We supply robot arms to builders of machine-tending and packing cells, who bolt them into their own machines and run them from their own cabinets. We need a six-axis floor-mounted industrial robot arm for these cells.

1. Payload 16 kg, with its centre of mass up to 100 mm ahead of the tool flange and 50 mm to the side.
2. Reach 1,647 mm from the base axis to the wrist centre; existing cell layouts depend on it.
3. Total travel at least 300° at the base, 180° at the shoulder, 200° at the elbow, 200° in wrist bend and 320° in each wrist roll.
4. Speed at least 110°/s on the first three axes and 160°/s on the wrist axes.
5. Repeatability ±0.1 mm.
6. Mass no more than 170 kg.
7. It stands on a pedestal with a top 400 mm square and four M16 anchors on a 280 mm square.
8. Tool face to ISO 9409-1-40-4-M6. Customers also need tapped places beyond the upper arm for a valve and small equipment.
9. The customer's cabinet has six three-phase 220 V servo outputs and a 24 V supply. The arm must hold its load when power fails and still know its position after two weeks without supply.
10. IP54, among dust, oil mist and occasional splashes, at 5 to 40 °C.
11. Two shifts a day. The main wiring must be exchangeable on site without taking a joint apart.
12. 300 arms a year, at a build cost of no more than 9,000 dollars each without the cabinet.
13. The maker has a general machine shop with welding, sheet metal work, grinding and assembly. Outside suppliers offer castings, forgings, mouldings, extrusions, gears, printed parts, heat treatment, coatings and electronics.

## Design

**What 16 kg asks at full stretch**

I number the axes A1 to A6 from the floor. The reach is 155 + 750 + √(730² + 135²) = 1,647 mm. The payload weighs 157 N. Its centre lies about 1.70 m from A2, so it asks 157 × 1.70 = 267 N m there. With the arm's own weight I estimate 820 N m at A2 and 290 at A3, both to be tested.

The flange is 105 mm from the wrist centre. The load's lever on A5 is √(205² + 50²) = 211 mm, which makes 33 N m, or about 35 with the wrist's own weight. With the wrist bent square, A4 sees the same. A6 sees 157 × 0.05 = 8 N m.

**A plain chain, with the elbow motor at the elbow**

A parallel linkage would keep the A3 motor at the shoulder. That motor weighs 3.67 kg, so at 0.75 m it costs A2 only 27 N m. A parallelogram locks when its links fall in line, so it cannot give 200° at the elbow. The plain chain gives 240°. A balancing spring would relieve A2, but the drive carries the 820 N m without one, so I save its cost.

**A turning base with its middle left free**

Cables outside the base would need a large loose loop for 300° of turn. I run them up the A1 axis in a tube of 54 mm bore. The motor therefore stands 99.75 mm to one side and drives a hollow reducer through gears of 31 and 102 teeth: 36.75 × 102 / 31 = 121 to 1.

Tilt decides this reducer's size. Its bearings allow 2,450 N m. With the payload's centre at the flange I estimate 990 at rest and 2,330 at A2's peak. With the centre 100 mm further out, the peak is still to be tested.

**Drives that repeat**

A planetary reducer with 5 arc minutes of play would let the wrist move 1,647 × 0.00145 = 2.4 mm. Cycloidal reducers, at about one arc minute, cut that to 0.5 mm and stand shocks, so they serve A1 to A3. Strain-wave units are light and serve the wrist.

Motor torque times ratio, before losses, compares with the need as follows:

- **A2:** 8.6 × 141 = 1,213 N m, taken as 950 continuous, against 820.
- **A3:** 3.2 × 126 = 403, taken as 320, against 290.
- **A4:** 1.27 × 75 = 95, taken as 66, against 35.
- **A5:** 0.64 × 100 = 64, but its reducer allows 40, against 35.
- **A6:** 0.64 × 80 = 51, but its reducer allows 22, against 8.

A1 carries no weight in its direction of turn, and has 490 N m continuous and 1,225 peak for acceleration. To hold cost down, A1 and A2 share one motor type, and A5 and A6 another.

**Iron up to the elbow, aluminium beyond**

Base, turret and upper arm are ductile iron. Aluminium would save mass, but at equal sections it bends about 170 / 70 = 2.4 times as far under the payload. The upper arm is a hollow six-sided casting with 8 mm walls. Its side walls thicken to 14 mm toward both ends, where the section opens for cables and screwdrivers. Its fatigue strength at the lower hub is still to be tested.

Beyond A3 each kilogram has a long lever, so the castings are A356 aluminium. The forearm tube is 86 mm outside and 72 inside. At an estimated peak of 550 N m it sees 550,000 / 31,800 = 17 MPa.

**A wrist driven from inside the fork**

An A6 motor in the wrist body would be simplest. It needs 125 mm plus 30 of shaft, while the barrel offers 104 behind the reducer's seat. The wrist would grow by 51 mm, and the motor's leads would have to bend with A5 through 240°.

Both motors therefore lie at the root of the fork. One belt drives A5 in the near cheek. The other, in the far cheek, drives A6 through a cross shaft and a pair of mitre gears. Bending A5 also turns the A6 input, which the controller must correct. A4 is hollow, so the wrist's leads pass along its axis.

**Seats for gears that hang on motor shafts**

The A2 and A3 input gears have no bearings of their own and may lie 0.03 mm off the axis. At A2 both seats are ground to H6 in one holding. The two pilots add 0.01 + 0.01 = 0.02 mm as drawn, but up to 0.044 with both bores at the top of H6, so each must be ground to its measured pilot. At A3 the motor sits on a dowelled flange, and the likely sum is 0.01 + 0.005 + 0.014 = 0.029 mm. With both dowel positions 0.01 mm off the same way it is 0.035, so the dowel holes must lie in a zone 0.01 mm across instead of 0.02. The reducer's bore there is honed to H6, and both it and the flange's bore must also be fitted to their pilots.

**Making 300 a year**

Die-casting tools would have to be paid for by only 300 arms a year, and machining these hollow links from solid wastes most of the metal. Sand casting suits the cost aim. It asks for draft, even walls, cores with openings to support them, and 3 mm of stock on machined faces.

Shafts, cable tubes, round flanges and pulleys are turned. The A1 gears are hobbed 42CrMo4 with induction-hardened teeth. Lids and motor plates are laser cut, and the trunk bracket is also bent. Cable clamps are milled acetal, gaskets are die-cut nitrile, and the battery board is a normal circuit board. One belt pulley serves five places and one fork cover both sides.

Motors, reducers, belts, bearings, seals, mitre gears, connectors and buffers are bought.

**Stops beyond the controller's limits**

A cast dog on the turret meets a 28 mm steel pin at ±168.5°. The pin bends in a full-speed collision and is replaced. Polyurethane buffers stop A2 at 133° forward and 83° back, and A3 at 80° down and 173° up. A4 to A6 have controller limits only.

**One harness, drawn in from the back**

The harness has its plugs fitted and is tested on the bench. Its widest plug, 42 mm, passes openings of at least 54. Grips and gland are split. Between the grips in base and turret, 0.64 m of lead twists with A1, 165 / 0.64 = 258° a metre. At A4 it is 180 / 0.56 = 321° a metre, so I order cable rated for 360. Tool hoses run outside.

**Order of building**

The A1 reducer goes into the upturned turret, which is then set on the base. The A1 motor, A2 drive and upper arm follow. Elbow and forearm tube are built on the bench and bolted on. The fork and wrist are a second bench unit, joined by four M8 screws. Harness, grease, covers and zeroing come last. Removable covers give access to belts and plugs.

**Check against the brief**

1. Payload: continuous torque covers the static need on every axis on paper; to be tested.
2. Reach: met, 1,647 mm.
3. Travel: met, with 330, 210, 240 and 240° from base to wrist bend, and 360 and 720° in the rolls.
4. Speed: met at 3,000 rpm, at least 127°/s on A1 to A3 and 180°/s on the wrist.
5. Repeatability: to be tested. Reducer play alone could exceed ±0.1 mm if a point is approached from different sides. The buyer must be asked whether cells do that; if so, the arm needs reducers with less play.
6. Mass: missed. The links come to an estimated 41 + 71 + 37 + 22 + 17 + 4 = 192 kg, the price of iron and its stiffness. To lose 22 kg before release, the base and turret must be cast in A356 with thicker walls; their weight, stiffness, gear seats, threads and stops must be worked out anew, and they may cost more. The model doesn't have this change yet: it still shows both in iron, with the thinner walls.
7. Pedestal: met, with a 340 mm foot and four 18 mm holes on a 280 mm square. The rear connectors overhang the top by 58 mm.
8. Tool face: met, with four M6 on a 40 mm circle, a 50 mm rim, a 25 mm recess and a 6 mm pin hole. The elbow has four M6 holes on rails and a valve pad.
9. Power loss: the A2 brake must hold 820 / 141 = 5.8 N m, which the motor's order must name; to be tested. Position is met: two weeks at 0.3 mA use 101 mAh, of 2,400 in the AA lithium cell on the battery board. Six 220 V motors with 24 V brakes suit the cabinet; the buyer must still confirm 33 A peaks and the encoder type.
10. IP54 and temperature: gaskets and lip seals are in place; to be tested.
11. Harness exchange: met by the passage sizes. Cable life in two shifts is to be tested, and that of reducers, bearings and belts worked out from a duty cycle.
12. Cost: not costed; all parts must be priced against the 9,000 dollars. Shared motors, pulleys and covers, sand castings and the missing balancer serve it.

The thin margins are A1's tilt, A4's bearing at an estimated 550 of 580 N m, the continuous torque of A3 and A5 (290 of 320 and 35 of 40 N m), and A3's gear position. Before release, weighed parts must confirm the loads. If a bearing's tilt is too high, the drives must cap the peaks of A2 and A3; if continuous torque falls short, that axis needs a larger drive. Most reducer sizes must still be checked against the suppliers' drawings.

design.py (build123d, millimetres) builds the pieces and their assembly, and ends with product, the parts list, where each made piece names the folder of its shop programs. Its other words: bodies: what moves as one, the first standing still; joins: how the copies of a body hold; joints: a tree, each at 0 in the pose drawn; couples: gears, screws, belts and cables; cables: drawn only; order: each copy with the way it comes from, and how far; show: about six seconds of the product at work; stands: false if it is held, hung or bolted down; mounted: what a wall, door or bench holds; yearly: how many are made in a year; spec: the ratings, loads, sizes and flows of such a product; drives: what moves each axis; tools: tool points with their payload; tolerances: datums, sizes and fits that matter, by piece. Part 1 of 5:

FILE: design.py
"""Six-axis floor-mounted industrial arm: 16 kg payload, 1647 mm reach to the wrist centre."""

import math
from collections import namedtuple
from functools import cache

from build123d import *


# ---------------------------------------------------------------- axes
A2_AHEAD, A2_HEIGHT = 155, 490
UPPER_ARM = 750
A4_ABOVE_A3 = 135
FOREARM = 730
WRIST = 105
SHOULDER_AT = Vector(-A2_AHEAD, 0, A2_HEIGHT)
ELBOW_AT = SHOULDER_AT + Vector(0, 0, UPPER_ARM)
WRIST_AT = ELBOW_AT + Vector(-FOREARM, 0, A4_ABOVE_A3)

# ---------------------------------------------------------------- shop sizes
STOCK = 3  # on every cast face that is machined
DRAFT = 1  # where small bosses and pads meet a wall, the pattern maker's fillets are left off
GASKET = 1
PITCH = {3: 0.5, 4: 0.7, 5: 0.8, 6: 1, 8: 1.25, 10: 1.5, 12: 1.75, 20: 1.5, 40: 1.5}
CLEAR = {3: 3.4, 4: 4.5, 5: 5.5, 6: 6.6, 8: 9, 10: 11, 12: 13.5}
PILOT_PLAY, WIDE_PILOT_PLAY = 0.04, 0.1  # comes off a spigot up to 100 across, and off a wider one
GROUND_PLAY, WIDE_GROUND_PLAY = 0.01, 0.02  # the same for the ground pilots of motors and reducers, in seats that are bored, honed or ground
BEARING_GRIP = 0.02  # interference of a pressed ring
DOWEL_GRIP = 0.01  # an m6 pin in its H7 hole
DOWEL_SLIP = 0.02  # over size of an F6 hole or an F8 slot, which that pin slides into
DOWEL_POSITION = 0.02  # the zone that a pin hole lies in, from the pilot of its piece
SLOT_ROOM = 0.5  # a dowel that clocks enters a slot, which points at the pilot or pin that locates, and has this much room either way
CORD, CORD_DEPTH, CORD_ROOM = 2, 1.6, 2.8  # O-rings and their grooves: squeezed 20 %, filled 70 %
NOTCH, NOTCH_DEPTH = 5, 4  # each axis but A3 has a pair of zero notches, which take one gauge plate at its zero

# ---------------------------------------------------------------- bought drives
Motor = namedtuple("Motor", "frame length spigot pcd screw shaft shoulder reach key end_screw")
BIG_MOTOR = Motor(130, 178, 110, 145, 8, 22, 9, 55, 6, 8)
ELBOW_MOTOR = Motor(80, 175, 70, 90, 6, 19, 5, 35, 6, 6)
ROLL_MOTOR = Motor(60, 150, 50, 70, 5, 14, 10, 30, 5, 5)
WRIST_MOTOR = ROLL_MOTOR._replace(length=125)

# A reducer seats on z = 0: pilot below, then flange, nose and output face above. A nose as wide as the flange has the screws' heads sunk in it.
# The A4 unit and the A5 flanges have catalogue sizes. The others have those usual for their class, to be checked with the supplier's drawing
# All are ordered with one pin hole in the output, at A5 and A6 an F8 slot, and that of A5 with an F6 centre bore. The cycloidal ones have grease ways through it, and a seal round it
Reducer = namedtuple("Reducer", "pilot depth flange thick nose_d nose output face pcd count screw ratio")
A1_REDUCER = Reducer(210, 32, 250, 23, 250, 34, 168, 40, 230, 14, 10, 36.75)
A2_REDUCER = Reducer(175, 33, 208, 18, 175, 33, 150, 45, 192, 16, 8, 141)
A3_REDUCER = Reducer(133, 28, 159, 14, 133, 25, 104, 37, 146, 16, 6, 126)
A4_REDUCER = Reducer(115, 32.5, 147, 11, 115, 22, 97, 25, 132, 12, 5, 50)
A5_REDUCER = Reducer(74, 12, 95, 8, 74, 22, 62, 26, 84, 12, 3, 100)
A6_REDUCER = Reducer(60, 16, 76, 7, 58, 28, 48, 32, 68, 8, 3, 80)
Pin = namedtuple("Pin", "d length sunk at")  # a dowel in a reducer's output, in that reducer's own frame


# ---------------------------------------------------------------- sketching
# A side ("+Y") names the way a face looks. A level is its coordinate along that axis, and (u, v) are the other two.
def way(side):
    return Vector(*[int(side[0] + "1") * (side[1] == axis) for axis in "XYZ"])


def point(side, level, u=0, v=0):
    return Vector({"X": (level, u, v), "Y": (u, level, v), "Z": (u, v, level)}[side[1]])


def seat(side, level, u=0, v=0):
    """The place of a part whose own z axis looks toward that side."""
    return Location(Plane(point(side, level, u, v), x_dir=point(side, 0, 1, 0), z_dir=way(side)))


def polar(radius, angle, at=(0, 0)):
    return at[0] + radius * math.cos(math.radians(angle)), at[1] + radius * math.sin(math.radians(angle))


def ring(pcd, count, start=0, at=(0, 0)):
    return [polar(pcd / 2, start + k * 360 / count, at) for k in range(count)]


def grid(us, vs):
    return [(u, v) for u in us for v in vs]


def case_holes(reducer, at=(0, 0)):
    return ring(reducer.pcd, reducer.count, 180 / reducer.count, at)


def motor_holes(motor, at=(0, 0)):
    return ring(motor.pcd, 4, 45, at)


def box(u0, u1, v0, v1, radius=0):
    return [(u0, v0, radius), (u1, v0, radius), (u1, v1, radius), (u0, v1, radius)]


def disc(d, at=(0, 0)):
    return [(*at, d / 2)]


def bar(u, v, half_u, half_v):
    """An oblong with round ends."""
    return box(u - half_u, u + half_u, v - half_v, v + half_v, min(half_u, half_v))


def contour(corners, place):
    """The face inside corners (u, v, radius); a single corner is a circle. place turns (u, v) into a point."""
    if len(corners) == 1:
        u, v, radius = corners[0]
        return Face(Wire([Edge.make_circle(radius, Plane(place(u, v), x_dir=place(1, 0) - place(0, 0), z_dir=(place(1, 0) - place(0, 0)).cross(place(0, 1) - place(0, 0))))]))
    spots, turns, edges = [place(*c[:2]) for c in corners], [], []
    for k, (corner, spot) in enumerate(zip(corners, spots)):
        radius = corner[2] if len(corner) > 2 else 0
        back, ahead = (spots[k - 1] - spot).normalized(), (spots[(k + 1) % len(spots)] - spot).normalized()
        half = math.radians(back.get_angle(ahead)) / 2
        run = radius / math.tan(half)
        turns.append((spot + back * run, spot + (back + ahead).normalized() * (radius / math.sin(half) - radius), spot + ahead * run) if radius else (spot,))
    for turn, following in zip(turns, turns[1:] + turns[:1]):
        if len(turn) == 3:
            edges.append(Edge.make_three_point_arc(*turn))
        if (turn[-1] - following[0]).length > 1e-6:
            edges.append(Edge.make_line(turn[-1], following[0]))
    return Face(Wire(edges))


def outline(axis, level, corners):
    return contour(corners, lambda u, v: point("+" + axis, level, u, v))


def pad(axis, start, end, corners, draft=0, edge=0, mode=Mode.ADD):
    """Extrudes an outline from one level to another, with draft and a rounded far edge."""
    plane = Plane(seat("-+"[end > start] + axis, start))
    flat = [(*tuple(plane.to_local_coords(point("+" + axis, start, u, v)))[:2], *radius) for u, v, *radius in corners]
    clockwise = sum(a[0] * b[1] - a[1] * b[0] for a, b in zip(flat, flat[1:] + flat[:1])) < 0
    with BuildPart() as feature:
        extrude(contour(flat[::-1] if clockwise else flat, Vector), amount=abs(end - start), dir=(0, 0, 1), taper=draft)
        if edge:
            fillet(feature.faces().sort_by(Axis.Z)[-1].edges(), edge)
    add(plane * feature.part, mode=mode)


def spin(axis, profile, at=(0, 0), mode=Mode.ADD):
    """Revolves a profile of (r, level, radius) about a line along that axis."""
    sketch = contour(profile, lambda r, level: point("+" + axis, level, at[0] + r, at[1]))
    revolve(sketch, Axis(point("+" + axis, 0, *at), way("+" + axis)), mode=mode)


def blend(axis, sections, ruled=True, mode=Mode.ADD):
    """Lofts through (level, corners)."""
    loft([outline(axis, level, corners) for level, corners in sections], ruled=ruled, mode=mode)


def blended_boss(r, level, top, at=(0, 0), radius=5):
    """A round boss along y, which blends into a face at that level."""
    up = math.copysign(1, top - level)
    spin("Y", [(0, level - 2 * up), (r + radius + 1, level - 2 * up), (r + radius + 1, level - 0.2 * up), (r, level + 0.2 * up, radius), (r - 0.5, top), (0, top)], at)


# ---------------------------------------------------------------- machined features
Facing = namedtuple("Facing", "side level bounds")
Pocket = namedtuple("Pocket", "side mouth floor bounds radius")
Bore = namedtuple("Bore", "side mouth floor d cored at lead", defaults=(0, (0, 0), 0.8))  # an H7 seat; without a lead-in, a plain recess
Drill = namedtuple("Drill", "side mouth floor d points kind", defaults=("through",))  # or "flat", "ream"
Slot = namedtuple("Slot", "side mouth floor d at centre")  # for a dowel; it points at the centre
Tap = namedtuple("Tap", "side mouth depth m points through", defaults=(False,))
SlantTap = namedtuple("SlantTap", "place depth m")
FaceGroove = namedtuple("FaceGroove", "side level bore")  # for an O-ring


def inward(side, level, depth):
    return level - depth * int(side[0] + "1")


def spot_face(side, level, d, cored=0, at=(0, 0)):
    return Bore(side, inward(side, level, -STOCK - 1), level, d, cored, at, 0)


def notch(side, level, *bounds):
    return Pocket(side, level, inward(side, level, NOTCH_DEPTH), bounds, NOTCH / 2)


def pin_hole(side, level, depth, d, *points):
    return Drill(side, level, inward(side, level, depth), d, list(points), "ream")


def pin_slot(side, level, depth, d, at, centre=(0, 0)):
    return Slot(side, level, inward(side, level, depth), d, at, centre)


def on_slot(f, out, across):
    """The point so far outward from the middle of a slot, and so far to its side."""
    heading = math.degrees(math.atan2(f.at[1] - f.centre[1], f.at[0] - f.centre[0]))
    return polar(across, heading + 90, polar(out, heading, f.at))


def cord_seat(side, level, spigot_d, cored, at):
    """The recess for an O-ring that lies round a spigot, under its flange."""
    return Bore(side, level, inward(side, level, CORD_DEPTH), spigot_d + 2 * CORD_ROOM, cored, at, 0)


def cutters(f):
    """The solids that one machined feature takes away."""
    if isinstance(f, Facing):
        return [Solid.extrude(outline(f.side[1], f.level, box(*f.bounds)), way(f.side) * (STOCK + 2))]
    if isinstance(f, Pocket):
        return [Solid.extrude(outline(f.side[1], f.floor, box(*f.bounds, f.radius)), way(f.side) * abs(f.mouth - f.floor))]
    if isinstance(f, Slot):
        r = f.d / 2
        corners = [(*on_slot(f, out, across), r) for out, across, _ in bar(0, 0, r + SLOT_ROOM, r)]
        return [Solid.extrude(outline(f.side[1], f.floor, corners), way(f.side) * abs(f.mouth - f.floor))]
    if isinstance(f, SlantTap):
        return [f.place * cutters(Tap("+Z", 0, f.depth, f.m, [(0, 0)]))[0]]
    if isinstance(f, FaceGroove):
        return [seat(f.side, f.level) * Solid.revolve(contour(box(f.bore / 2, f.bore / 2 + CORD_ROOM, -CORD_DEPTH, 0), lambda r, z: Vector(r, 0, z)), 360, Axis.Z)]
    if isinstance(f, Bore):
        r, depth = f.d / 2, abs(f.mouth - f.floor)
        profile, places = [(r, -depth), (r, -f.lead), (r + f.lead, 0)] if f.lead else [(r, -depth), (r, 0)], [f.at]
    elif isinstance(f, Drill):
        profile, places = [(f.d / 2, -abs(f.mouth - f.floor)), (f.d / 2, 0)], f.points
    else:
        run_out = [] if f.through else [(tap_drill(f.m) / 2, -f.depth - 3 * PITCH[f.m]), (tap_drill(f.m) / 2, -f.depth)]
        profile, places = [*run_out, (f.m / 2, -f.depth), (f.m / 2, 0)], f.points
    hole = Solid.revolve(contour([(0, profile[0][1]), *profile, (0, 0)], lambda r, z: Vector(r, 0, z)), 360, Axis.Z)
    return [seat(f.side, f.mouth, u, v) * hole for u, v in places]


def machine(features):
    """Cuts the faces and bores, and then the holes, from the part that is being built."""
    for kinds in ((Facing, Pocket), (Bore, FaceGroove), (Drill, Slot), (Tap, SlantTap)):
        if solids := [solid for f in features if isinstance(f, kinds) for solid in cutters(f)]:
            add(solids, mode=Mode.SUBTRACT)


def tap_drill(m):
    return round(m - PITCH[m] + 0.01, 1)


BELOW = (Align.CENTER, Align.CENTER, Align.MAX)

# ---------------------------------------------------------------- end stops of A2 and A3
# A lug on the upper arm meets polyurethane buffers that are screwed to cast abutments. At full speed with 16 kg, rotor included,
# A2 brings 330 J: 14 mm of a buffer's travel and 48 kN, with 150 MPa in the iron. A3 brings 85 J: 9 mm and 19 kN.
Buffer = namedtuple("Buffer", "d length m stud")
A2_BUFFER, A3_BUFFER = Buffer(40, 30, 10, 18), Buffer(30, 25, 8, 16)
A2_CONTACTS, A3_CONTACTS = (-133, 83), (-80, 173)
# heading: of the lug as it touches; hand: +1 if the buffer lies anticlockwise of it; radius, half, lean: the middle and the slope of the lug's flank
Stop = namedtuple("Stop", "axis heading hand radius half lean level buffer")


def on_stop(stop, ahead, out):
    """The point so far ahead of the lug's flank, and so far outward along it."""
    flank = polar(stop.half, stop.heading + 90 * stop.hand, polar(stop.radius, stop.heading, stop.axis))
    slope = stop.heading + stop.hand * stop.lean
    return polar(out, slope, polar(ahead, slope + 90 * stop.hand, flank))


def abutment(stop, *corners):
    """Corners (behind the buffer's foot, outward, radius) in the plane of the joint."""
    return [(*on_stop(stop, stop.buffer.length + behind, out), radius) for behind, out, radius in corners]


def buffer_seat(stop):
    foot, tip = [point("+Y", stop.level, *on_stop(stop, ahead, 0)) for ahead in (stop.buffer.length, 0)]
    return Location(Plane(foot, x_dir=way("+Y"), z_dir=tip - foot))


def buffer_taps(stops):
    return [SlantTap(buffer_seat(stop), stop.buffer.stud + 2, stop.buffer.m) for stop in stops]


# ---------------------------------------------------------------- base: origin on the floor, on A1
FOOT, FOOT_RELIEF, FOOT_TOP, FOOT_PAD, FOOT_PAD_TOP = 170, 5, 20, 52, 25
ANCHORS, DOWELS = grid((-140, 140), (-140, 140)), grid((-102, 102), (-152, 152))  # dowel holes
CONE_FOOT_R, BASE_R, CONE_TOP, BASE_TOP, BASE_WALL = 151, 124, 154, 204, 10
DECK_UNDER = 185
A1_FACE = BASE_TOP - 4
REAR_BOX, REAR_BOX_HALF, REAR_BOX_LOW, REAR_BOX_TOP = 225, 100, 15, 165
SIDE_BOX, SIDE_BOX_HALF, SIDE_BOX_LOW, SIDE_BOX_TOP = 178, 75, 6, 140
BOX_BLEND = 5  # where both boxes meet the cone
LID_SEAT, LID_BOUNDS = -103, (127, 224, 28, 142)
LID_WINDOW = (143, 210, 48, 126)
LID_HOLES = grid((134, 218), (40, 135))
REAR_WINDOW = (-88, 88, 27, 153)
REAR_HOLES = grid((-60, 60), (21, 159)) + grid((-94, 94), (62, 112))
SIDE_WINDOW = (-63, 63, 24, 128)
SIDE_HOLES = grid((-69, 69), (14, 73, 132))
CARRIER_HOLES, A1_DOWEL = ring(140, 9, 30), polar(70, 250)
TUBE_D, TUBE_BORE, TUBE_HOLES = 60, 54, ring(76, 4, 45)  # the widest plug of the harness passes beside the other leads
EARTH_AT = (51, 0)
CARRIER_RING = 80  # the O-ring that keeps the A1 grease from the carrier's screws
A1_PASSAGE, A1_DRAIN = (0, 58), (0, 192)  # the grease leaves under the carrier, and through the deck to the far side
# The A1 stop is a mild steel pin in a polyurethane sleeve, which a dog on the turret meets 18 mm deep. The drive's peak bends it with 240 MPa and leaves it straight.
# A run into it at full speed with 16 kg brings 450 J, and bends it by 20 degrees at 22 kN; it is then renewed, past the turret's rim
A1_STOP, STOP_PIN_D, STOP_FLOOR, STOP_SEAT, STOP_TOP, STOP_BOSS, STOP_SLEEVE = (166, 0), 28, 143, 183, 258, 52, 38
STOP_SCREW = Tap("-Y", -STOP_BOSS / 2, (STOP_BOSS - STOP_PIN_D) / 2 + 1, 8, [(A1_STOP[0], STOP_SEAT - 9)], True)
FLOOR_SEAT, FLOOR_R, FLOOR_HOLES = FOOT_RELIEF + 2, 156, ring(298, 8, 22.5)  # the plate that closes the underside


@cache
def base_skin():
    hem, cone = FOOT_TOP + 1, [(BASE_R + 1, CONE_TOP, 30), (BASE_R, BASE_TOP + STOCK), (0, BASE_TOP + STOCK)]
    boxes = (("X", 40, REAR_BOX, REAR_BOX_HALF, REAR_BOX_LOW, REAR_BOX_TOP), ("Y", 80, SIDE_BOX, SIDE_BOX_HALF, SIDE_BOX_LOW, SIDE_BOX_TOP))
    with BuildPart() as skin:
        spin("Z", [(0, hem), (CONE_FOOT_R + 1, hem), *cone])
        for axis, start, face, half, _, top in boxes:
            pad(axis, start, face + STOCK, [(-half, hem), (half, hem), (half, top, 6), (-half, top, 6)])
            fillet([e for e in skin.edges(Select.NEW) if e.center().Z > FOOT_PAD_TOP], BOX_BLEND)
        spin("Z", [(0, 10), (CONE_FOOT_R + 11, 10), (CONE_FOOT_R + 10, FOOT_TOP - 0.5), (CONE_FOOT_R + 1, hem, 9), *cone])
        for axis, start, face, half, low, top in boxes:
            pad(axis, start, face + STOCK, box(-half, half, low, top / 2, 6))
        pad("Z", FOOT_RELIEF, FOOT_TOP, box(1 - FOOT, FOOT - 1, 1 - FOOT, FOOT - 1, 20), DRAFT, 3)
        for x, y in grid((-1, 1), (-1, 1)):
            inner = FOOT - FOOT_PAD
            corner = [(x * inner, y * inner, 26), (x * FOOT, y * inner, 4), (x * FOOT, y * FOOT, 14), (x * inner, y * FOOT, 4)]
            pad("Z", FOOT_RELIEF, FOOT_PAD_TOP, corner, DRAFT, 1.5)
            pad("Z", FOOT_RELIEF, -STOCK, corner, DRAFT)
        pad("Y", -90, LID_SEAT - STOCK, box(*LID_BOUNDS, 4))
        for y in (-1, 1):  # horns on the rear box, and the rib between them
            pad("Z", REAR_BOX_TOP - 2, 195, [(184, y * 65, 3), (224, y * 65, 3), (224, y * 26, 3), (184, y * 48, 3)], 2, 2)
        pad("Z", REAR_BOX_TOP - 2, 175, box(200, 222, -50, 50), 2, 2)
        pad("Z", REAR_BOX_TOP - 2, STOP_SEAT + STOCK, disc(STOP_BOSS, A1_STOP), DRAFT)
        pad("Z", 90, BASE_TOP - 2, box(-135, -110, -11, 11, 3), DRAFT, 2)  # zero mark of A1
    return skin.part


@cache
def base_room():
    with BuildPart() as room:
        low, high = CONE_FOOT_R - BASE_WALL, BASE_R - BASE_WALL
        spin("Z", [(0, -8), (low, -8), (low, FOOT_TOP + 2, 10), (high + 1, CONE_TOP, 30), (high, BASE_TOP - 10, 8), (93, BASE_TOP - 10, 6), (81, DECK_UNDER - STOCK),
                   (TUBE_D / 2 - STOCK, DECK_UNDER - STOCK), (TUBE_D / 2 - STOCK, BASE_TOP + 8), (0, BASE_TOP + 8)])
        pad("X", 45, REAR_BOX + 8, box(*REAR_WINDOW, 6))
        pad("Y", -80, LID_SEAT - 8, box(*LID_WINDOW, 8))
        pad("Y", 60, SIDE_BOX + 8, box(*SIDE_WINDOW, 6))
        pad("Z", REAR_BOX_TOP, STOP_FLOOR - 7, disc(STOP_BOSS, A1_STOP), DRAFT, mode=Mode.SUBTRACT)
        pad("Z", BASE_TOP, DECK_UNDER - STOCK, box(-10, 10, 66, BASE_R), mode=Mode.SUBTRACT)  # rib for the drain
    return room.part


BASE_DOWELS = Drill("-Z", FOOT_RELIEF, FOOT_TOP + 1, 8, DOWELS, "ream")
BASE_CUTS = [
    *[Facing("-Z", 0, (x - 35, x + 35, y - 35, y + 35)) for x, y in ANCHORS],
    spot_face("-Z", FLOOR_SEAT, 2 * FLOOR_R + 2, 280),
    Tap("-Z", FLOOR_SEAT, 9, 4, FLOOR_HOLES),
    spot_face("-Z", DECK_UNDER, 170, TUBE_D - 2 * STOCK),
    Bore("-Z", DECK_UNDER, DECK_UNDER + CORD_DEPTH, TUBE_D + 2 * CORD_ROOM, TUBE_D - 2 * STOCK, lead=0),
    Tap("-Z", DECK_UNDER, 9, 4, [*TUBE_HOLES, EARTH_AT]),
    spot_face("+Z", BASE_TOP, 256, TUBE_D - 2 * STOCK),
    Bore("+Z", BASE_TOP, A1_FACE, A1_REDUCER.output, TUBE_D - 2 * STOCK),
    Bore("+Z", A1_FACE, A1_FACE - CORD_DEPTH, CARRIER_RING, TUBE_D - 2 * STOCK, lead=0),
    Bore("+Z", A1_FACE - CORD_DEPTH, DECK_UNDER, TUBE_D, TUBE_D - 2 * STOCK),
    spot_face("+Z", STOP_SEAT, STOP_BOSS + 4, 0, A1_STOP),
    Bore("+Z", STOP_SEAT, STOP_FLOOR, STOP_PIN_D, 0, A1_STOP),
    notch("+Z", BASE_TOP - 2, -141, -126, -NOTCH / 2, NOTCH / 2),
    Tap("+Z", REAR_BOX_TOP, 6, 5, grid((192,), (-22, 22))),
    pin_slot("+Z", A1_FACE, 10, 8, A1_DOWEL),
    Drill("+Z", A1_FACE, A1_DRAIN[1] - 3.5, 10, [A1_PASSAGE], "flat"),
    Drill("+Z", A1_FACE, DECK_UNDER - STOCK, CLEAR[12], CARRIER_HOLES),
    *[Bore("+Z", FOOT_PAD_TOP + 1, FOOT_PAD_TOP - 2, 34, 0, at, 0) for at in ANCHORS],
    Drill("-Z", 0, FOOT_PAD_TOP, 18, ANCHORS),  # M16 anchor bolts
    Facing("+X", REAR_BOX, (-108, 102, REAR_BOX_LOW - 2, REAR_BOX_TOP + 2)),
    Tap("+X", REAR_BOX, 10, 4, REAR_HOLES),
    Pocket("-Y", LID_SEAT - STOCK - 1, LID_SEAT, (118, 236, 26, 152), 10),
    Tap("-Y", LID_SEAT, 9, 4, LID_HOLES),
    Facing("+Y", SIDE_BOX, (-SIDE_BOX_HALF - 2, SIDE_BOX_HALF + 2, SIDE_BOX_LOW - 2, SIDE_BOX_TOP + 2)),
    Tap("+Y", SIDE_BOX, 10, 4, SIDE_HOLES),
    Drill("+Y", BASE_R + 1, A1_PASSAGE[1], tap_drill(8), [A1_DRAIN]),
    Tap("+Y", BASE_R + 1, 14, 8, [A1_DRAIN]),
]


def make_base():
    with BuildPart() as base:
        add(base_skin())
        add(base_room(), mode=Mode.SUBTRACT)
        machine([*BASE_CUTS, BASE_DOWELS, STOP_SCREW])
    return base.part


# ---------------------------------------------------------------- turret: origin on the floor, on A1
SKIRT_R, RIM_R, RIM_LOW, RIM_TOP, DRUM_R, DRUM_TOP = A1_REDUCER.flange / 2, 150, 267, 281, 129, 340
A1_SEAT = A1_FACE + A1_REDUCER.face  # under it the reducer's painted flange carries the skirt on, flush, down to the base
GEAR_MODULE, PINION_TEETH, GEAR_TEETH = 1.5, 31, 102
A1_MOTOR_AT = (0, -GEAR_MODULE * (PINION_TEETH + GEAR_TEETH) / 2)
A1_MOTOR_SEAT, MOTOR_PAD_HALF, MOTOR_LAND_HALF, MOTOR_PAD_LOW = 375, 67, 61, 360
A1_BEARING, A1_BEARING_AT = (70, 90, 10), 313  # 6814
A1_SEAL = (TUBE_D, 75, 8)
A1_SEAL_AT = A1_BEARING_AT + A1_BEARING[2] + 1  # the bearing's outer ring slides in its bore, and has 1 mm to float
NECK_D, NECK_LOW, NECK_WALL = 56, A1_SEAL_AT + A1_SEAL[2], 5  # the cable grip's lip lies behind the wall
TURRET_EARTH = Tap("+Z", DRUM_TOP, 6, 4, grid((76,), (35, 48)))
CLIP_OFFSET, CLIP_HEIGHT = 21, 14  # from the screw of a cable clip to the middle of its loop
TURRET_POST = (CLIP_OFFSET, 60)
A2_AT = (-A2_AHEAD, A2_HEIGHT)
HOUSING_R, HOUSING_NOSE_R, HOUSING_FRONT, HOUSING_BELLY, HOUSING_BACK = 116, 97, -28, 14, 43
A2_SEAT, A2_MOTOR_SEAT, A2_BOSS_R = 45, -58, 84
WEB = (0, 25)
WEB_WINDOW = (-34, 66, 330, 394)
RIM_LUGS, RIM_LUG_FACE = grid((-72, 72), (274,)), 155
RIM_HOLES = [polar(140, angle) for angle in (-18, 41, 162, 198)]
DOG_R, DOG_HALF = 168, 14  # meets the A1 stop
ZERO_MARK, MARK_SPAN, MARK_LAND = (10, 20, 31), 12.5, 27.5  # the zero mark of A1 is screwed under the dog, and hangs beside the reducer's flange
MARK_AT = (-SKIRT_R - 0.3 - ZERO_MARK[0] / 2, 0)
A2_STOPS = [Stop(A2_AT, 90 - angle, hand, 128, 21, 0, 84, A2_BUFFER) for angle, hand in zip(A2_CONTACTS, (1, -1))]
A2_FILL, A2_FILL_FACE = (-10, A2_HEIGHT), -A2_AHEAD - 110
A1_FILL, A1_FILL_FACE, A1_VENTS = (-10, 316), -165, [(72, -16), (12, 74), (46, 58)]


def shoulder(r):
    """The shoulder housing of that radius, with the leg that leans down to the drum at 45 degrees."""
    x, z = A2_AT
    slant = r * math.tan(math.radians(22.5))
    return [(x + r, z + r, r), (x - r, z + r, r), (x - r, z - slant, r), (x - r + z - slant - 296, 296), (x + r, 296)]


def round_motor(half):
    return -half, half, A1_MOTOR_AT[1] - half, A1_MOTOR_AT[1] + half


@cache
def turret_skin():
    with BuildPart() as skin:
        spin("Z", [(0, A1_SEAT - STOCK), (SKIRT_R, A1_SEAT - STOCK), (SKIRT_R + 0.7, RIM_LOW, 3), (RIM_R - 0.3, RIM_LOW, 3), (RIM_R, (RIM_LOW + RIM_TOP) / 2), (RIM_R - 0.3, RIM_TOP, 3),
                   (DRUM_R + 0.5, RIM_TOP, 3), (DRUM_R - 0.7, DRUM_TOP, 4), (0, DRUM_TOP)])
        for (x, z), y in grid(RIM_LUGS, (-1, 1)):  # lugs for the transport brackets
            pad("Y", y * 90, y * RIM_LUG_FACE, box(x - 11, x + 11, z - 11, z + 11, 2), 0, 1.5)
        pad("Z", RIM_TOP - 3, MOTOR_PAD_LOW + 2, disc(122, A1_MOTOR_AT), DRAFT)
        pad("Z", MOTOR_PAD_LOW, A1_MOTOR_SEAT - 1.5, box(*round_motor(MOTOR_PAD_HALF), 8))
        pad("Z", MOTOR_PAD_LOW, A1_MOTOR_SEAT + STOCK, box(*round_motor(MOTOR_LAND_HALF), 12))
        pad("Y", -150, A1_FILL_FACE, box(A1_FILL[0] - 14, A1_FILL[0] + 14, 292, 330, 5), 0, 2)
        blend("Y", [(HOUSING_FRONT, shoulder(HOUSING_NOSE_R - 4)), (HOUSING_FRONT + 3, shoulder(HOUSING_NOSE_R + 1)), (HOUSING_BELLY, shoulder(HOUSING_R)), (HOUSING_BACK, shoulder(HOUSING_R))])
        pad("Y", HOUSING_BACK - 2, A2_SEAT + STOCK, disc(210, A2_AT))
        blended_boss(A2_BOSS_R, HOUSING_FRONT, A2_MOTOR_SEAT - STOCK, A2_AT)
        pad("Y", HOUSING_FRONT, A2_MOTOR_SEAT - STOCK, box(-85, -60, A2_HEIGHT - 60, A2_HEIGHT + 60), mode=Mode.SUBTRACT)  # room beside the A1 motor
        for at in ring(160, 4, 45, A2_AT):
            pad("Y", HOUSING_FRONT + 8, A2_MOTOR_SEAT - STOCK, disc(24, at), DRAFT)
        pad("Y", *WEB, [(-70, 330), (114, 330), (114, 397, 40), (-70, 568)])
        pad("Y", WEB[0] - 1, WEB[1] + 1, [(WEB_WINDOW[0], DRUM_TOP), (WEB_WINDOW[1], DRUM_TOP), (WEB_WINDOW[1], WEB_WINDOW[3], 10), (WEB_WINDOW[0], WEB_WINDOW[3], 10)], mode=Mode.SUBTRACT)
        pad("Y", 10, -36, box(-146, -100, 318, 334, 3), 0, 2)
        pad("Y", 12, HOUSING_BACK, [polar(105, 239, A2_AT), (*polar(148, 243, A2_AT), 3), (*polar(148, 253, A2_AT), 3), polar(110, 260, A2_AT)])  # foot of the forward stop
        for stop in A2_STOPS:
            root, top = [abutment(stop, (0, -22, 2), (0, 23, 2), (behind, outer, 6), (behind, inner, 6)) for behind, outer, inner in ((45, -6, -66), (28, 16, -30))]
            blend("Y", [(WEB[1] - 3, root), (HOUSING_BACK + 1, root), (stop.level + A2_BUFFER.d / 2 + 2, top)])
        pad("X", A2_FILL_FACE + 18, A2_FILL_FACE, disc(22, A2_FILL), 0, 2)
        pad("Y", 8, HOUSING_BACK - 3, [polar(105, 18, A2_AT), (*polar(132, 22, A2_AT), 3), (*polar(132, 31, A2_AT), 3), polar(105, 36, A2_AT)])  # lug behind the shoulder
        pad("Y", -DOG_HALF, DOG_HALF, [(-115, A1_SEAT - STOCK), (-135.5, A1_SEAT - STOCK), (-136, A1_SEAT + 0.3), (-DOG_R, A1_SEAT + 0.3, 3), (-DOG_R, RIM_TOP - 1, 6), (-115, RIM_TOP - 1)])
    return skin.part


@cache
def turret_room():
    with BuildPart() as room:
        pilot = A1_REDUCER.pilot / 2 - STOCK
        spin("Z", [(0, A1_SEAT - 8), (pilot, A1_SEAT - 8), (pilot, 266, 3), (118, 272, 6), (118, DRUM_TOP - 11, 6), (56, DRUM_TOP - 11, 4),
                   (52, A1_BEARING_AT - STOCK), (NECK_D / 2 - STOCK, A1_BEARING_AT - STOCK), (NECK_D / 2 - STOCK, DRUM_TOP + 6), (0, DRUM_TOP + 6)])
        spin("Z", [(0, 285), (50, 285, 6), (50, DRUM_TOP + 4), (52, A1_MOTOR_SEAT + 8), (0, A1_MOTOR_SEAT + 8)], A1_MOTOR_AT)
        spin("Y", [(0, A2_MOTOR_SEAT - 8), (52, A2_MOTOR_SEAT - 8), (52, -44), (60, -44, 3), (60, -26, 6), (A2_REDUCER.pilot / 2 - STOCK, -12, 8), (A2_REDUCER.pilot / 2 - STOCK, A2_SEAT + 8), (0, A2_SEAT + 8)], A2_AT)
        pad("Y", HOUSING_BACK + 8, -10, [(-128, 370, 6), (-128, 345, 6), (-56, 345, 6), (-56, 396, 6), (-92, 396, 6)], 2)  # the leg is hollow behind
    return room.part


A1_PILOT = Bore("-Z", A1_SEAT, 270, A1_REDUCER.pilot, A1_REDUCER.pilot - 2 * STOCK)
A1_MOTOR_PILOT = Bore("+Z", A1_MOTOR_SEAT - CORD_DEPTH, A1_MOTOR_SEAT - 9, BIG_MOTOR.spigot, 102, A1_MOTOR_AT, 0.5)
# The A2 input gear hangs on the motor's shaft. Both seats on A2 are ground to H6 in one holding, and the play of the two pilots leaves the gear 0.02 off the axis, of 0.03 allowed.
A2_PILOT = Bore("+Y", A2_SEAT, A2_SEAT - A2_REDUCER.depth - 3, A2_REDUCER.pilot, 168, A2_AT)
A2_MOTOR_PILOT = Bore("-Y", A2_MOTOR_SEAT + CORD_DEPTH, -43, BIG_MOTOR.spigot, 104, A2_AT, 0.5)
TURRET_CUTS = [
    spot_face("-Z", A1_SEAT, A1_REDUCER.flange + 2 * ZERO_MARK[0] + 4, A1_REDUCER.pilot - 2 * STOCK),
    A1_PILOT,
    Tap("-Z", A1_SEAT, 20, 10, case_holes(A1_REDUCER)),
    spot_face("-Z", A1_BEARING_AT, 110, 50),
    Bore("-Z", A1_BEARING_AT, A1_SEAL_AT, A1_BEARING[1], 50),
    Bore("-Z", A1_SEAL_AT, NECK_LOW, A1_SEAL[1], 50),
    Bore("-Z", NECK_LOW, DRUM_TOP - NECK_WALL, TUBE_D + 6, 50, lead=0),
    Bore("-Z", DRUM_TOP - NECK_WALL, DRUM_TOP + 0.5, NECK_D, 50, lead=0),
    Tap("-Z", A1_SEAT, 9, 3, ring(MARK_SPAN, 2, 90, MARK_AT)),
    Tap("-Z", RIM_LOW, RIM_TOP - RIM_LOW, 8, RIM_HOLES, True),
    Pocket("+Z", A1_MOTOR_SEAT + STOCK + 1, A1_MOTOR_SEAT, round_motor(MOTOR_LAND_HALF + 1), 12),
    cord_seat("+Z", A1_MOTOR_SEAT, BIG_MOTOR.spigot, 102, A1_MOTOR_AT),
    A1_MOTOR_PILOT,
    Tap("+Z", A1_MOTOR_SEAT, A1_MOTOR_SEAT - MOTOR_PAD_LOW, 8, motor_holes(BIG_MOTOR, A1_MOTOR_AT), True),
    Tap("-Z", DRUM_TOP - 11, 11, 8, A1_VENTS, True),
    Tap("-Z", DRUM_TOP - 11, 11, 6, [TURRET_POST], True),
    spot_face("+Y", A2_SEAT, 214, 168, A2_AT),
    A2_PILOT,
    Tap("+Y", A2_SEAT, 20, 8, case_holes(A2_REDUCER, A2_AT)),
    notch("+Y", HOUSING_BACK, -A2_AHEAD - NOTCH / 2, -A2_AHEAD + NOTCH / 2, A2_HEIGHT + 108, A2_HEIGHT + 122),
    Tap("+Y", RIM_LUG_FACE, 14, 10, RIM_LUGS),
    spot_face("-Y", A2_MOTOR_SEAT, 188, 104, A2_AT),
    cord_seat("-Y", A2_MOTOR_SEAT, BIG_MOTOR.spigot, 104, A2_AT),
    A2_MOTOR_PILOT,
    Tap("-Y", 12, 14, 10, [polar(136, 248, A2_AT)]),
    Tap("-Y", A2_MOTOR_SEAT, 18, 8, motor_holes(BIG_MOTOR, A2_AT)),
    Tap("-Y", -RIM_LUG_FACE, 14, 10, RIM_LUGS),
    Tap("-Y", A1_FILL_FACE, 18, 10, [A1_FILL], True),
]
TURRET_JIG = [TURRET_EARTH, Tap("-X", A2_FILL_FACE, 34, 10, [A2_FILL], True), *buffer_taps(A2_STOPS)]


def make_turret():
    with BuildPart() as turret:
        add(turret_skin())
        add(turret_room(), mode=Mode.SUBTRACT)
        machine([*TURRET_CUTS, *TURRET_JIG])
    return turret.part


MARK_HOLES = ring(MARK_SPAN, 2, 90)
ZERO_MARK_CUTS = [notch("+Z", ZERO_MARK[2], -ZERO_MARK[0], ZERO_MARK[0], -NOTCH / 2, NOTCH / 2), Drill("+Z", ZERO_MARK[2], MARK_LAND, 6, MARK_HOLES, "flat"), Drill("+Z", MARK_LAND, 0, CLEAR[3], MARK_HOLES)]


def make_zero_mark():
    with BuildPart() as mark:
        Box(*ZERO_MARK, align=(Align.CENTER, Align.CENTER, Align.MIN))
        machine(ZERO_MARK_CUTS)
    return mark.part


# ---------------------------------------------------------------- upper arm: origin on A2
ARM_WALL, ARM_RIDGE, ARM_SHOULDER = 8, 229, 194
# height, half width, level of the inner face, half width of the ridge
ARM_ROWS = [(0, 93, 126, 48), (65, 86, 127, 44), (130, 78, 129, 40), (210, 69, 132, 34), (310, 62, 134, 29), (410, 58, 135, 26), (510, 60, 134, 26), (610, 65, 131, 27), (680, 70, 128, 29), (UPPER_ARM, 73, 126, 31)]
ARM_FLANKS = (14, 14, 10, ARM_WALL, ARM_WALL, ARM_WALL, 9, 13, 14, 14)  # the side walls at those heights: they thicken inward toward both mouths, where the section is open
LOW_HUB_R, TOP_HUB_R, TOP_BOSS = 96, 76, 136
A2_FACE, LOW_WEB = A2_SEAT + A2_REDUCER.face, 116
A3_SEAT = 85
A3_FACE, TOP_WEB = A3_SEAT + A3_REDUCER.face, 142
TOP_HUB = (0, UPPER_ARM)
TOP_RAMP = (UPPER_ARM - 95, UPPER_ARM - 45)  # between these heights the floor rises to the top boss, so that no crevice is left beside the side walls
GROUPS = (90, 210, 330)
A2_OUTPUT_HOLES = [polar(59, g + 16.5 * k) for g in GROUPS for k in range(-2, 3)] + [polar(43, g + k) for g in GROUPS for k in (-22, 22)]
A3_OUTPUT_HOLES = [polar(40, g + 19 * (k - 1.5)) for g in GROUPS for k in range(4)] + [polar(24.5, g + k) for g in GROUPS for k in (-18, 18)]
A2_GREASE, A3_GREASE = [polar(58, 30), polar(58, 270)], [polar(40, 30), polar(40, 270)]  # outlets; the grease comes in on the motor's side
A2_DOWEL, A3_DOWEL, HUB_POST, ARM_EARTH = polar(42, 150), polar(42, 150), (-CLIP_OFFSET, 12), polar(66, 150)
BRACKET_HOLES = grid((-8, 8), (-3,))
A3_ZERO = (-102, 0)  # a 10 mm pin passes through the arm into the elbow
CLAMP_PADS, CLAMP_PAD_TOP, CLAMP_SPAN = ((173, 42), (484, 31)), ARM_RIDGE + 3, 31
CLAMP_LENGTH, CLAMP_WIDTH = 39, 16
ARM_LUG_FACE, ARM_TOP_LUG_FACE = 57, 78
A3_STOPS = [Stop((0, 0), (270 + angle) % 360, hand, 106, 25, 15, 91, A3_BUFFER) for angle, hand in zip(A3_CONTACTS, (-1, 1))]
LOW_MOUTH = [(122, -110), (123, -50, 120), (143, 5, 120), (188, 65, 120), (236, 118), (260, 118), (260, -110)]
TOP_MOUTH = [(236, 578), (260, 578), (260, 840), (147, 840), (149, 735, 200), (187, 650, 200)]


def at_top(*points):
    return [(u, v + UPPER_ARM) for u, v in points]


def arm_section(half, inner, ridge, wall=0, flank=0):
    """Six-sided; outside, the inner face and the ridge are crowned for draft."""
    crown = 0 if wall else math.tan(math.radians(1.5))
    side = [(half - flank, inner + wall + half * crown, 17 - wall), (half - flank, ARM_SHOULDER - flank / 2, 14), (ridge - wall / 2, ARM_RIDGE - wall - ridge * crown, 14 - wall)]
    other = [(-u, v, r) for u, v, r in side[::-1]]
    return side + other if wall else [(0, inner), *side, (0, ARM_RIDGE), *other]


@cache
def arm_skin():
    with BuildPart() as skin:
        blend("Z", [(z, arm_section(*row)) for z, *row in ARM_ROWS], ruled=False)
        spin("Y", [(0, A2_FACE - 9), (LOW_HUB_R - 9, A2_FACE - 9), (LOW_HUB_R, A2_FACE + 4, 8), (LOW_HUB_R, 190), (0, 190)])
        spin("Y", [(0, A3_FACE - 7), (TOP_HUB_R - 5, A3_FACE - 7), (TOP_HUB_R, A3_FACE + 1, 5), (TOP_HUB_R, 190), (0, 190)], TOP_HUB)
        for z, half in CLAMP_PADS:
            pad("Y", ARM_RIDGE - 7, CLAMP_PAD_TOP, bar(0, z, half, 14), 0, 1.5)
        pad("Y", 134, ARM_LUG_FACE - STOCK, [(-20, 114, 3), (20, 114, 3), (12, 160, 6), (-12, 160, 6)])
        low, top = A2_STOPS[0], A3_STOPS[0]
        pad("Y", 138, low.level - A2_BUFFER.d / 2, box(-low.half, low.half, 108, 156, 3))  # meets the buffers of A2
        pad("Y", 138, low.level + 2, box(-low.half, low.half, 88, 114))  # ties that lug to the hub
        blend("Y", [(y, box(-low.half - out, low.half + out, 84, 156 + 1.5 * out, 4 + out)) for y, out in ((133, 10), (125, 3), (108, -0.5))], ruled=False)  # its root flares into the arm
        flanks = [polar(out, top.lean - 90, (top.half, UPPER_ARM - top.radius)) for out in (-15.5, 16)]
        pad("Y", 136, ARM_TOP_LUG_FACE, [(side * u, v, 2) for side in (1, -1) for u, v in flanks[::side]], 0, 1.5)  # meets the buffers of A3
        pad("Y", A3_FACE + 2, TOP_WEB, [(-70, UPPER_ARM - 22), (-70, UPPER_ARM + 22), (-114, UPPER_ARM + 11, 8), (-114, UPPER_ARM - 11, 8)])  # zero mark of A3
    return skin.part


@cache
def arm_room():
    with BuildPart() as room:
        blend("Z", [(z - 2 * (z == 0), arm_section(*row, ARM_WALL, flank)) for (z, *row), flank in zip(ARM_ROWS, ARM_FLANKS)], ruled=False)
        pad("Y", A3_FACE, TOP_WEB + STOCK, disc(TOP_BOSS, TOP_HUB), 0, 2, Mode.SUBTRACT)
        pad("X", -TOP_HUB_R, TOP_HUB_R, [(A3_FACE, TOP_RAMP[0]), (TOP_WEB + STOCK, TOP_RAMP[1], 30), (TOP_WEB + STOCK, UPPER_ARM), (A3_FACE, UPPER_ARM)], mode=Mode.SUBTRACT)
        spin("Y", [(0, LOW_WEB + STOCK), (LOW_HUB_R - 9, LOW_WEB + STOCK, 2), (LOW_HUB_R - 9, 200), (0, 200)])
        pad("Y", TOP_WEB + STOCK, 200, disc(TOP_BOSS + 1, TOP_HUB))
        for ((z, _), up), side in grid(zip(CLAMP_PADS, (1, -1)), (-1, 1)):  # each cable clamp slides between two corners and up to them
            u, v = CLAMP_LENGTH / 2 + 0.8, CLAMP_WIDTH / 2 + 0.5
            corner = [(13, v), (u, v), (u, -v), (u + 7, -v), (u + 7, v + 7), (13, v + 7)]
            pad("Y", ARM_RIDGE, ARM_RIDGE - ARM_WALL - 8, [(side * a, z + up * b) for a, b in corner], mode=Mode.SUBTRACT)
    return room.part

ARM_CUTS = [
    Pocket("-Y", ARM_LUG_FACE - STOCK - 1, ARM_LUG_FACE, (-28, 28, 107, 167), 10),
    notch("-Y", ARM_LUG_FACE, -NOTCH / 2, NOTCH / 2, 107, 119),
    spot_face("-Y", A2_FACE - 6, 186, 0),
    Bore("-Y", A2_FACE - 6, A2_FACE, A2_REDUCER.output),
    spot_face("-Y", A3_FACE - 4, 150, 0, TOP_HUB),
    Bore("-Y", A3_FACE - 4, A3_FACE, A3_REDUCER.output, 0, TOP_HUB),
    Drill("-Y", A2_FACE, LOW_WEB + STOCK, CLEAR[8], A2_OUTPUT_HOLES),
    Drill("-Y", A3_FACE, TOP_WEB + STOCK, CLEAR[6], at_top(*A3_OUTPUT_HOLES)),
    pin_slot("-Y", A2_FACE, 12, 8, A2_DOWEL),
    pin_slot("-Y", A3_FACE, 10, 6, *at_top(A3_DOWEL), TOP_HUB),
    Tap("-Y", ARM_LUG_FACE, 14, 8, [(0, 146)]),
    Tap("-Y", ARM_LUG_FACE, 14, 10, [(0, 127)]),
    Tap("-Y", ARM_TOP_LUG_FACE, 12, 8, [(0, 646)]),
    spot_face("+Y", LOW_WEB, 156),
    spot_face("+Y", TOP_WEB, 108, 0, TOP_HUB),
    Tap("+Y", LOW_WEB, LOW_WEB - A2_FACE, 8, A2_GREASE, True),
    Tap("+Y", TOP_WEB, TOP_WEB - A3_FACE, 8, at_top(*A3_GREASE), True),
    Tap("+Y", LOW_WEB, 11, 6, [HUB_POST]),
    Tap("+Y", TOP_WEB, 11, 5, at_top(*BRACKET_HOLES)),
    Tap("+Y", LOW_WEB, 9, 4, [ARM_EARTH]),
    Tap("+Y", LOW_WEB + STOCK, 10, 5, [polar(82, 78)]),
    Tap("+Y", TOP_WEB + STOCK, 10, 6, at_top((0, 60))),
    Tap("+Y", 138.5, 12, 6, [(0, 646)]),
    pin_hole("+Y", TOP_WEB, TOP_WEB - A3_FACE - 1, 10, *at_top(A3_ZERO)),
    Drill("+Y", CLAMP_PAD_TOP, ARM_RIDGE - ARM_WALL - 1, CLEAR[4], grid((-CLAMP_SPAN / 2, CLAMP_SPAN / 2), [z for z, _ in CLAMP_PADS])),
]


def make_upper_arm():
    with BuildPart() as arm:
        add(arm_skin())
        add(arm_room(), mode=Mode.SUBTRACT)
        for mouth in (LOW_MOUTH, TOP_MOUTH):
            pad("X", -104, 104, mouth, mode=Mode.SUBTRACT)
        machine(ARM_CUTS)
    return arm.part


# ---------------------------------------------------------------- elbow: origin on A3
ELBOW_HALF, ELBOW_FRONT, ELBOW_REAR, ELBOW_TOP, ELBOW_CORNER, ELBOW_R, ELBOW_WALL = 70, -173, -3, 261, 28, 85, 6
ELBOW_SILL, CHIN, ELBOW_EDGE = 97, 40, 6  # the rear opening's lower edge; slope of the underside; radius of the front edges
POD_R, POD_FRONT, POD_FACE = 80, -128, -197  # the housing of the A3 motor
POD_THROAT = 19  # the chamfer where it opens into the box
A3_MOTOR_SEAT, A3_LEDGE = 35, 16
# The motor flange has a narrower seat of its own, which begins past the grease hole, so that its O-ring passes that hole 2 mm clear
A3_FLANGE_D, A3_STEP, A3_OPENING = 128, 46, box(-55, 55, -44, 44, 30)
A3_FLANGE_HOLES, A3_FLANGE_DOWELS = grid((-22, 22), (-51, 51)), ring(106, 2, 90)  # the dowels centre the motor flange on the reducer's bore
A3_CASE_DOWELS = [(0, -A3_REDUCER.pcd / 2)]  # its ground pilot centres the reducer, and one more dowel clocks it; it is ordered with that hole in its flange
RIB_AT, RIB_TOP = (A3_STOPS[0].heading + A3_STOPS[1].heading) / 2, A3_STOPS[0].level + A3_BUFFER.d / 2 + 1  # the rib that bears both buffers of A3
A3_FILL, ZERO_PAD = (52, 0), ELBOW_HALF + 4  # the grease comes in between motor flange and reducer
A4_AT, A4_SEAT = (0, A4_ABOVE_A3), -207
A4_BOSS_R = A4_REDUCER.flange / 2
BELT_PITCH, BELT_WIDTH, PULLEY_TEETH, A4_PULLEY_TEETH = 5, 9, 24, 36  # HTD 5M


def pitch_radius(teeth):
    return teeth * BELT_PITCH / (2 * math.pi)


def belt_centres(length, teeth_1, teeth_2):
    r1, r2 = pitch_radius(teeth_1), pitch_radius(teeth_2)
    straight = length - math.pi * (r1 + r2)
    return (straight + math.sqrt(straight**2 - 8 * (r1 - r2) ** 2)) / 4


A4_BELT, A5_BELT, A6_BELT = 320, 500, 650
A4_MOTOR_AT = (0, A4_ABOVE_A3 + belt_centres(A4_BELT, A4_PULLEY_TEETH, PULLEY_TEETH))
PLATE = 5  # motor plates
A4_MOTOR_SEAT = -129
A4_PLATE_HOLES = grid((-40, 40), (A4_MOTOR_AT[1] - 26, A4_MOTOR_AT[1] - 4))
POSTS = (round(A4_MOTOR_AT[1]) - 33, round(A4_MOTOR_AT[1]) + 4)
PLUG_SEAT = -187
COVER_HOLES = grid((-55, 55), (244,)) + grid((-57, 57), (ELBOW_SILL + 12,))
POD_HOLES = [(0, 6 - POD_R), (POD_R - 6, 0), (0, POD_R - 6), (-84, POD_R - 6), (POD_FRONT + 6, 32), (-80, -29.5)]
PORT_SEAT, PORT_BOUNDS, PORT_WINDOW, PORT_AT = 74, (-119, -9, 158, 248), (-105, -23, 172, 232), (-61, 203)
PORT_HOLES = grid((-112, -16), (165, 239))
BLOCK_HOLES, LEAD_CLAMP_AT, LEAD_CLAMP_SPAN = grid((-103, -74), (128,)), (-57, 138), 20
LEAD_CLAMP_HOLES = ring(LEAD_CLAMP_SPAN, 2, 0, LEAD_CLAMP_AT)
VALVE_PAD = ELBOW_HALF + 5
BARS, BAR_TOP = (-116, -48), 270


def teardrop(r, front, top, corner, nose):
    """Round about the axis at the rear, level on top, and sloping down from the front."""
    heel = -r * math.tan(math.radians(CHIN / 2))
    chin = (front, -r + (heel - front) * math.tan(math.radians(CHIN)), nose)
    upper = [(r, r, r), (front, r, corner)] if top is None else [(r, r, r), (ELBOW_REAR - 20, r), (ELBOW_REAR - 20, top), (front, top, corner)]
    return [chin, (heel, -r, r), (r, -r, r), *upper]


def pod(grow=0):
    return teardrop(POD_R + grow, POD_FRONT - grow, None, 30 + grow, 20 + grow)


def elbow_end(inset=0):
    """The section of the box, which the rear cover shares."""
    half, low, top = ELBOW_HALF - inset, ELBOW_SILL + inset, ELBOW_TOP - 1 - inset
    return [(-half, low, max(10 - inset, 4)), (half, low, max(10 - inset, 4)), (half, top, ELBOW_CORNER - inset), (-half, top, ELBOW_CORNER - inset)]


@cache
def elbow_skin():
    flare = (-POD_FACE - ELBOW_HALF) * math.tan(math.radians(DRAFT))
    with BuildPart() as half:
        side = teardrop(ELBOW_R, ELBOW_FRONT - 1, ELBOW_TOP, 0, 25)
        side[3:6] = [(ELBOW_R, ELBOW_R, ELBOW_R), (ELBOW_REAR, ELBOW_R), (ELBOW_REAR + STOCK + 1.5, ELBOW_SILL - 2), (ELBOW_REAR + STOCK + 1.5, ELBOW_TOP)]
        pad("Y", 0, ELBOW_HALF, side, DRAFT)
        fillet(half.faces().sort_by(Axis.Y)[-1].edges().sort_by(Axis.Z)[-1], ELBOW_CORNER)
        fillet([e for e in half.faces().sort_by(Axis.X)[0].edges() if e.center().Z > 240 and e.geom_type != GeomType.LINE], ELBOW_EDGE)  # runs on down the front and along the underside
    with BuildPart() as cove:  # the blend from the side into the motor housing
        blend("Y", [(y, box(POD_FRONT - flare - out, ELBOW_REAR - 4, -20, POD_R + flare + out, 32 + out)) for y, out in ((1 - ELBOW_HALF, 30), (-73, 16), (-81, 6), (-98, -1))], ruled=False)
        pad("Y", -60, -110, teardrop(ELBOW_R - 5, ELBOW_FRONT + 5, ELBOW_TOP, 0, 0)[:2] + [(0, 0), (0, ELBOW_TOP), (ELBOW_FRONT + 5, ELBOW_TOP)], mode=Mode.INTERSECT)
    with BuildPart() as collar:
        blended_boss(ELBOW_R + 0.8, ELBOW_HALF, ELBOW_HALF + 7)
        pad("Y", 60, 80, box(-100, ELBOW_REAR - 4, -40, 100), mode=Mode.INTERSECT)
    with BuildPart() as skin:
        add(half.part)
        mirror(about=Plane.XZ)
        pad("Y", ELBOW_EDGE + 1 - ELBOW_HALF, POD_FACE - STOCK, pod(flare), DRAFT)
        add(cove.part)
        pad("Y", 0, A3_SEAT + STOCK, disc(2 * ELBOW_R + 4), DRAFT)
        add(collar.part)
        pad("Y", ELBOW_HALF - 8, ZERO_PAD, bar(-108, 7, 22, 16), 2, 1.5)
        lower, upper = A3_STOPS
        for inner, bend, y in ((-16, (*polar(102, RIB_AT), 80), RIB_TOP), (-30, polar(70, RIB_AT), A3_SEAT - 1)):  # the rib's foot joins the reducer's boss
            pad("Y", ELBOW_HALF - 8, y, [*abutment(lower, (0, inner, 1), (0, 16.5, 1.5)), (*polar(136, RIB_AT), 110), *abutment(upper, (0, 16.5, 1.5), (0, inner, 1)), bend])
        spin("X", [(0, ELBOW_FRONT + 8), (ELBOW_HALF - 3, ELBOW_FRONT + 8), (A4_BOSS_R, ELBOW_FRONT - 14, 20), (A4_BOSS_R, A4_SEAT - STOCK), (0, A4_SEAT - STOCK)], A4_AT)
        spin("X", [(0, ELBOW_FRONT + 3), (33, ELBOW_FRONT + 3), (32, -181, 3), (25, -181.5, 1), (24, PLUG_SEAT - 1, 2), (0, PLUG_SEAT - 1.5)], A4_MOTOR_AT)
        pad("Y", 45, PORT_SEAT + STOCK, box(*PORT_BOUNDS, 8), DRAFT)
        pad("Y", ELBOW_HALF - 2, ELBOW_HALF + 3, bar(-88.5, 128, 27, 13), 5, 1.5)
        pad("Y", 40, VALVE_PAD, bar(-175, 128, 13, 42), 2, 1.5)  # pad for an air valve
        for x in BARS:  # rails for a load on the elbow
            pad("Z", ELBOW_TOP - 5.5, BAR_TOP, bar(x, 0, 9, 56), 3, 2)
    return skin.part
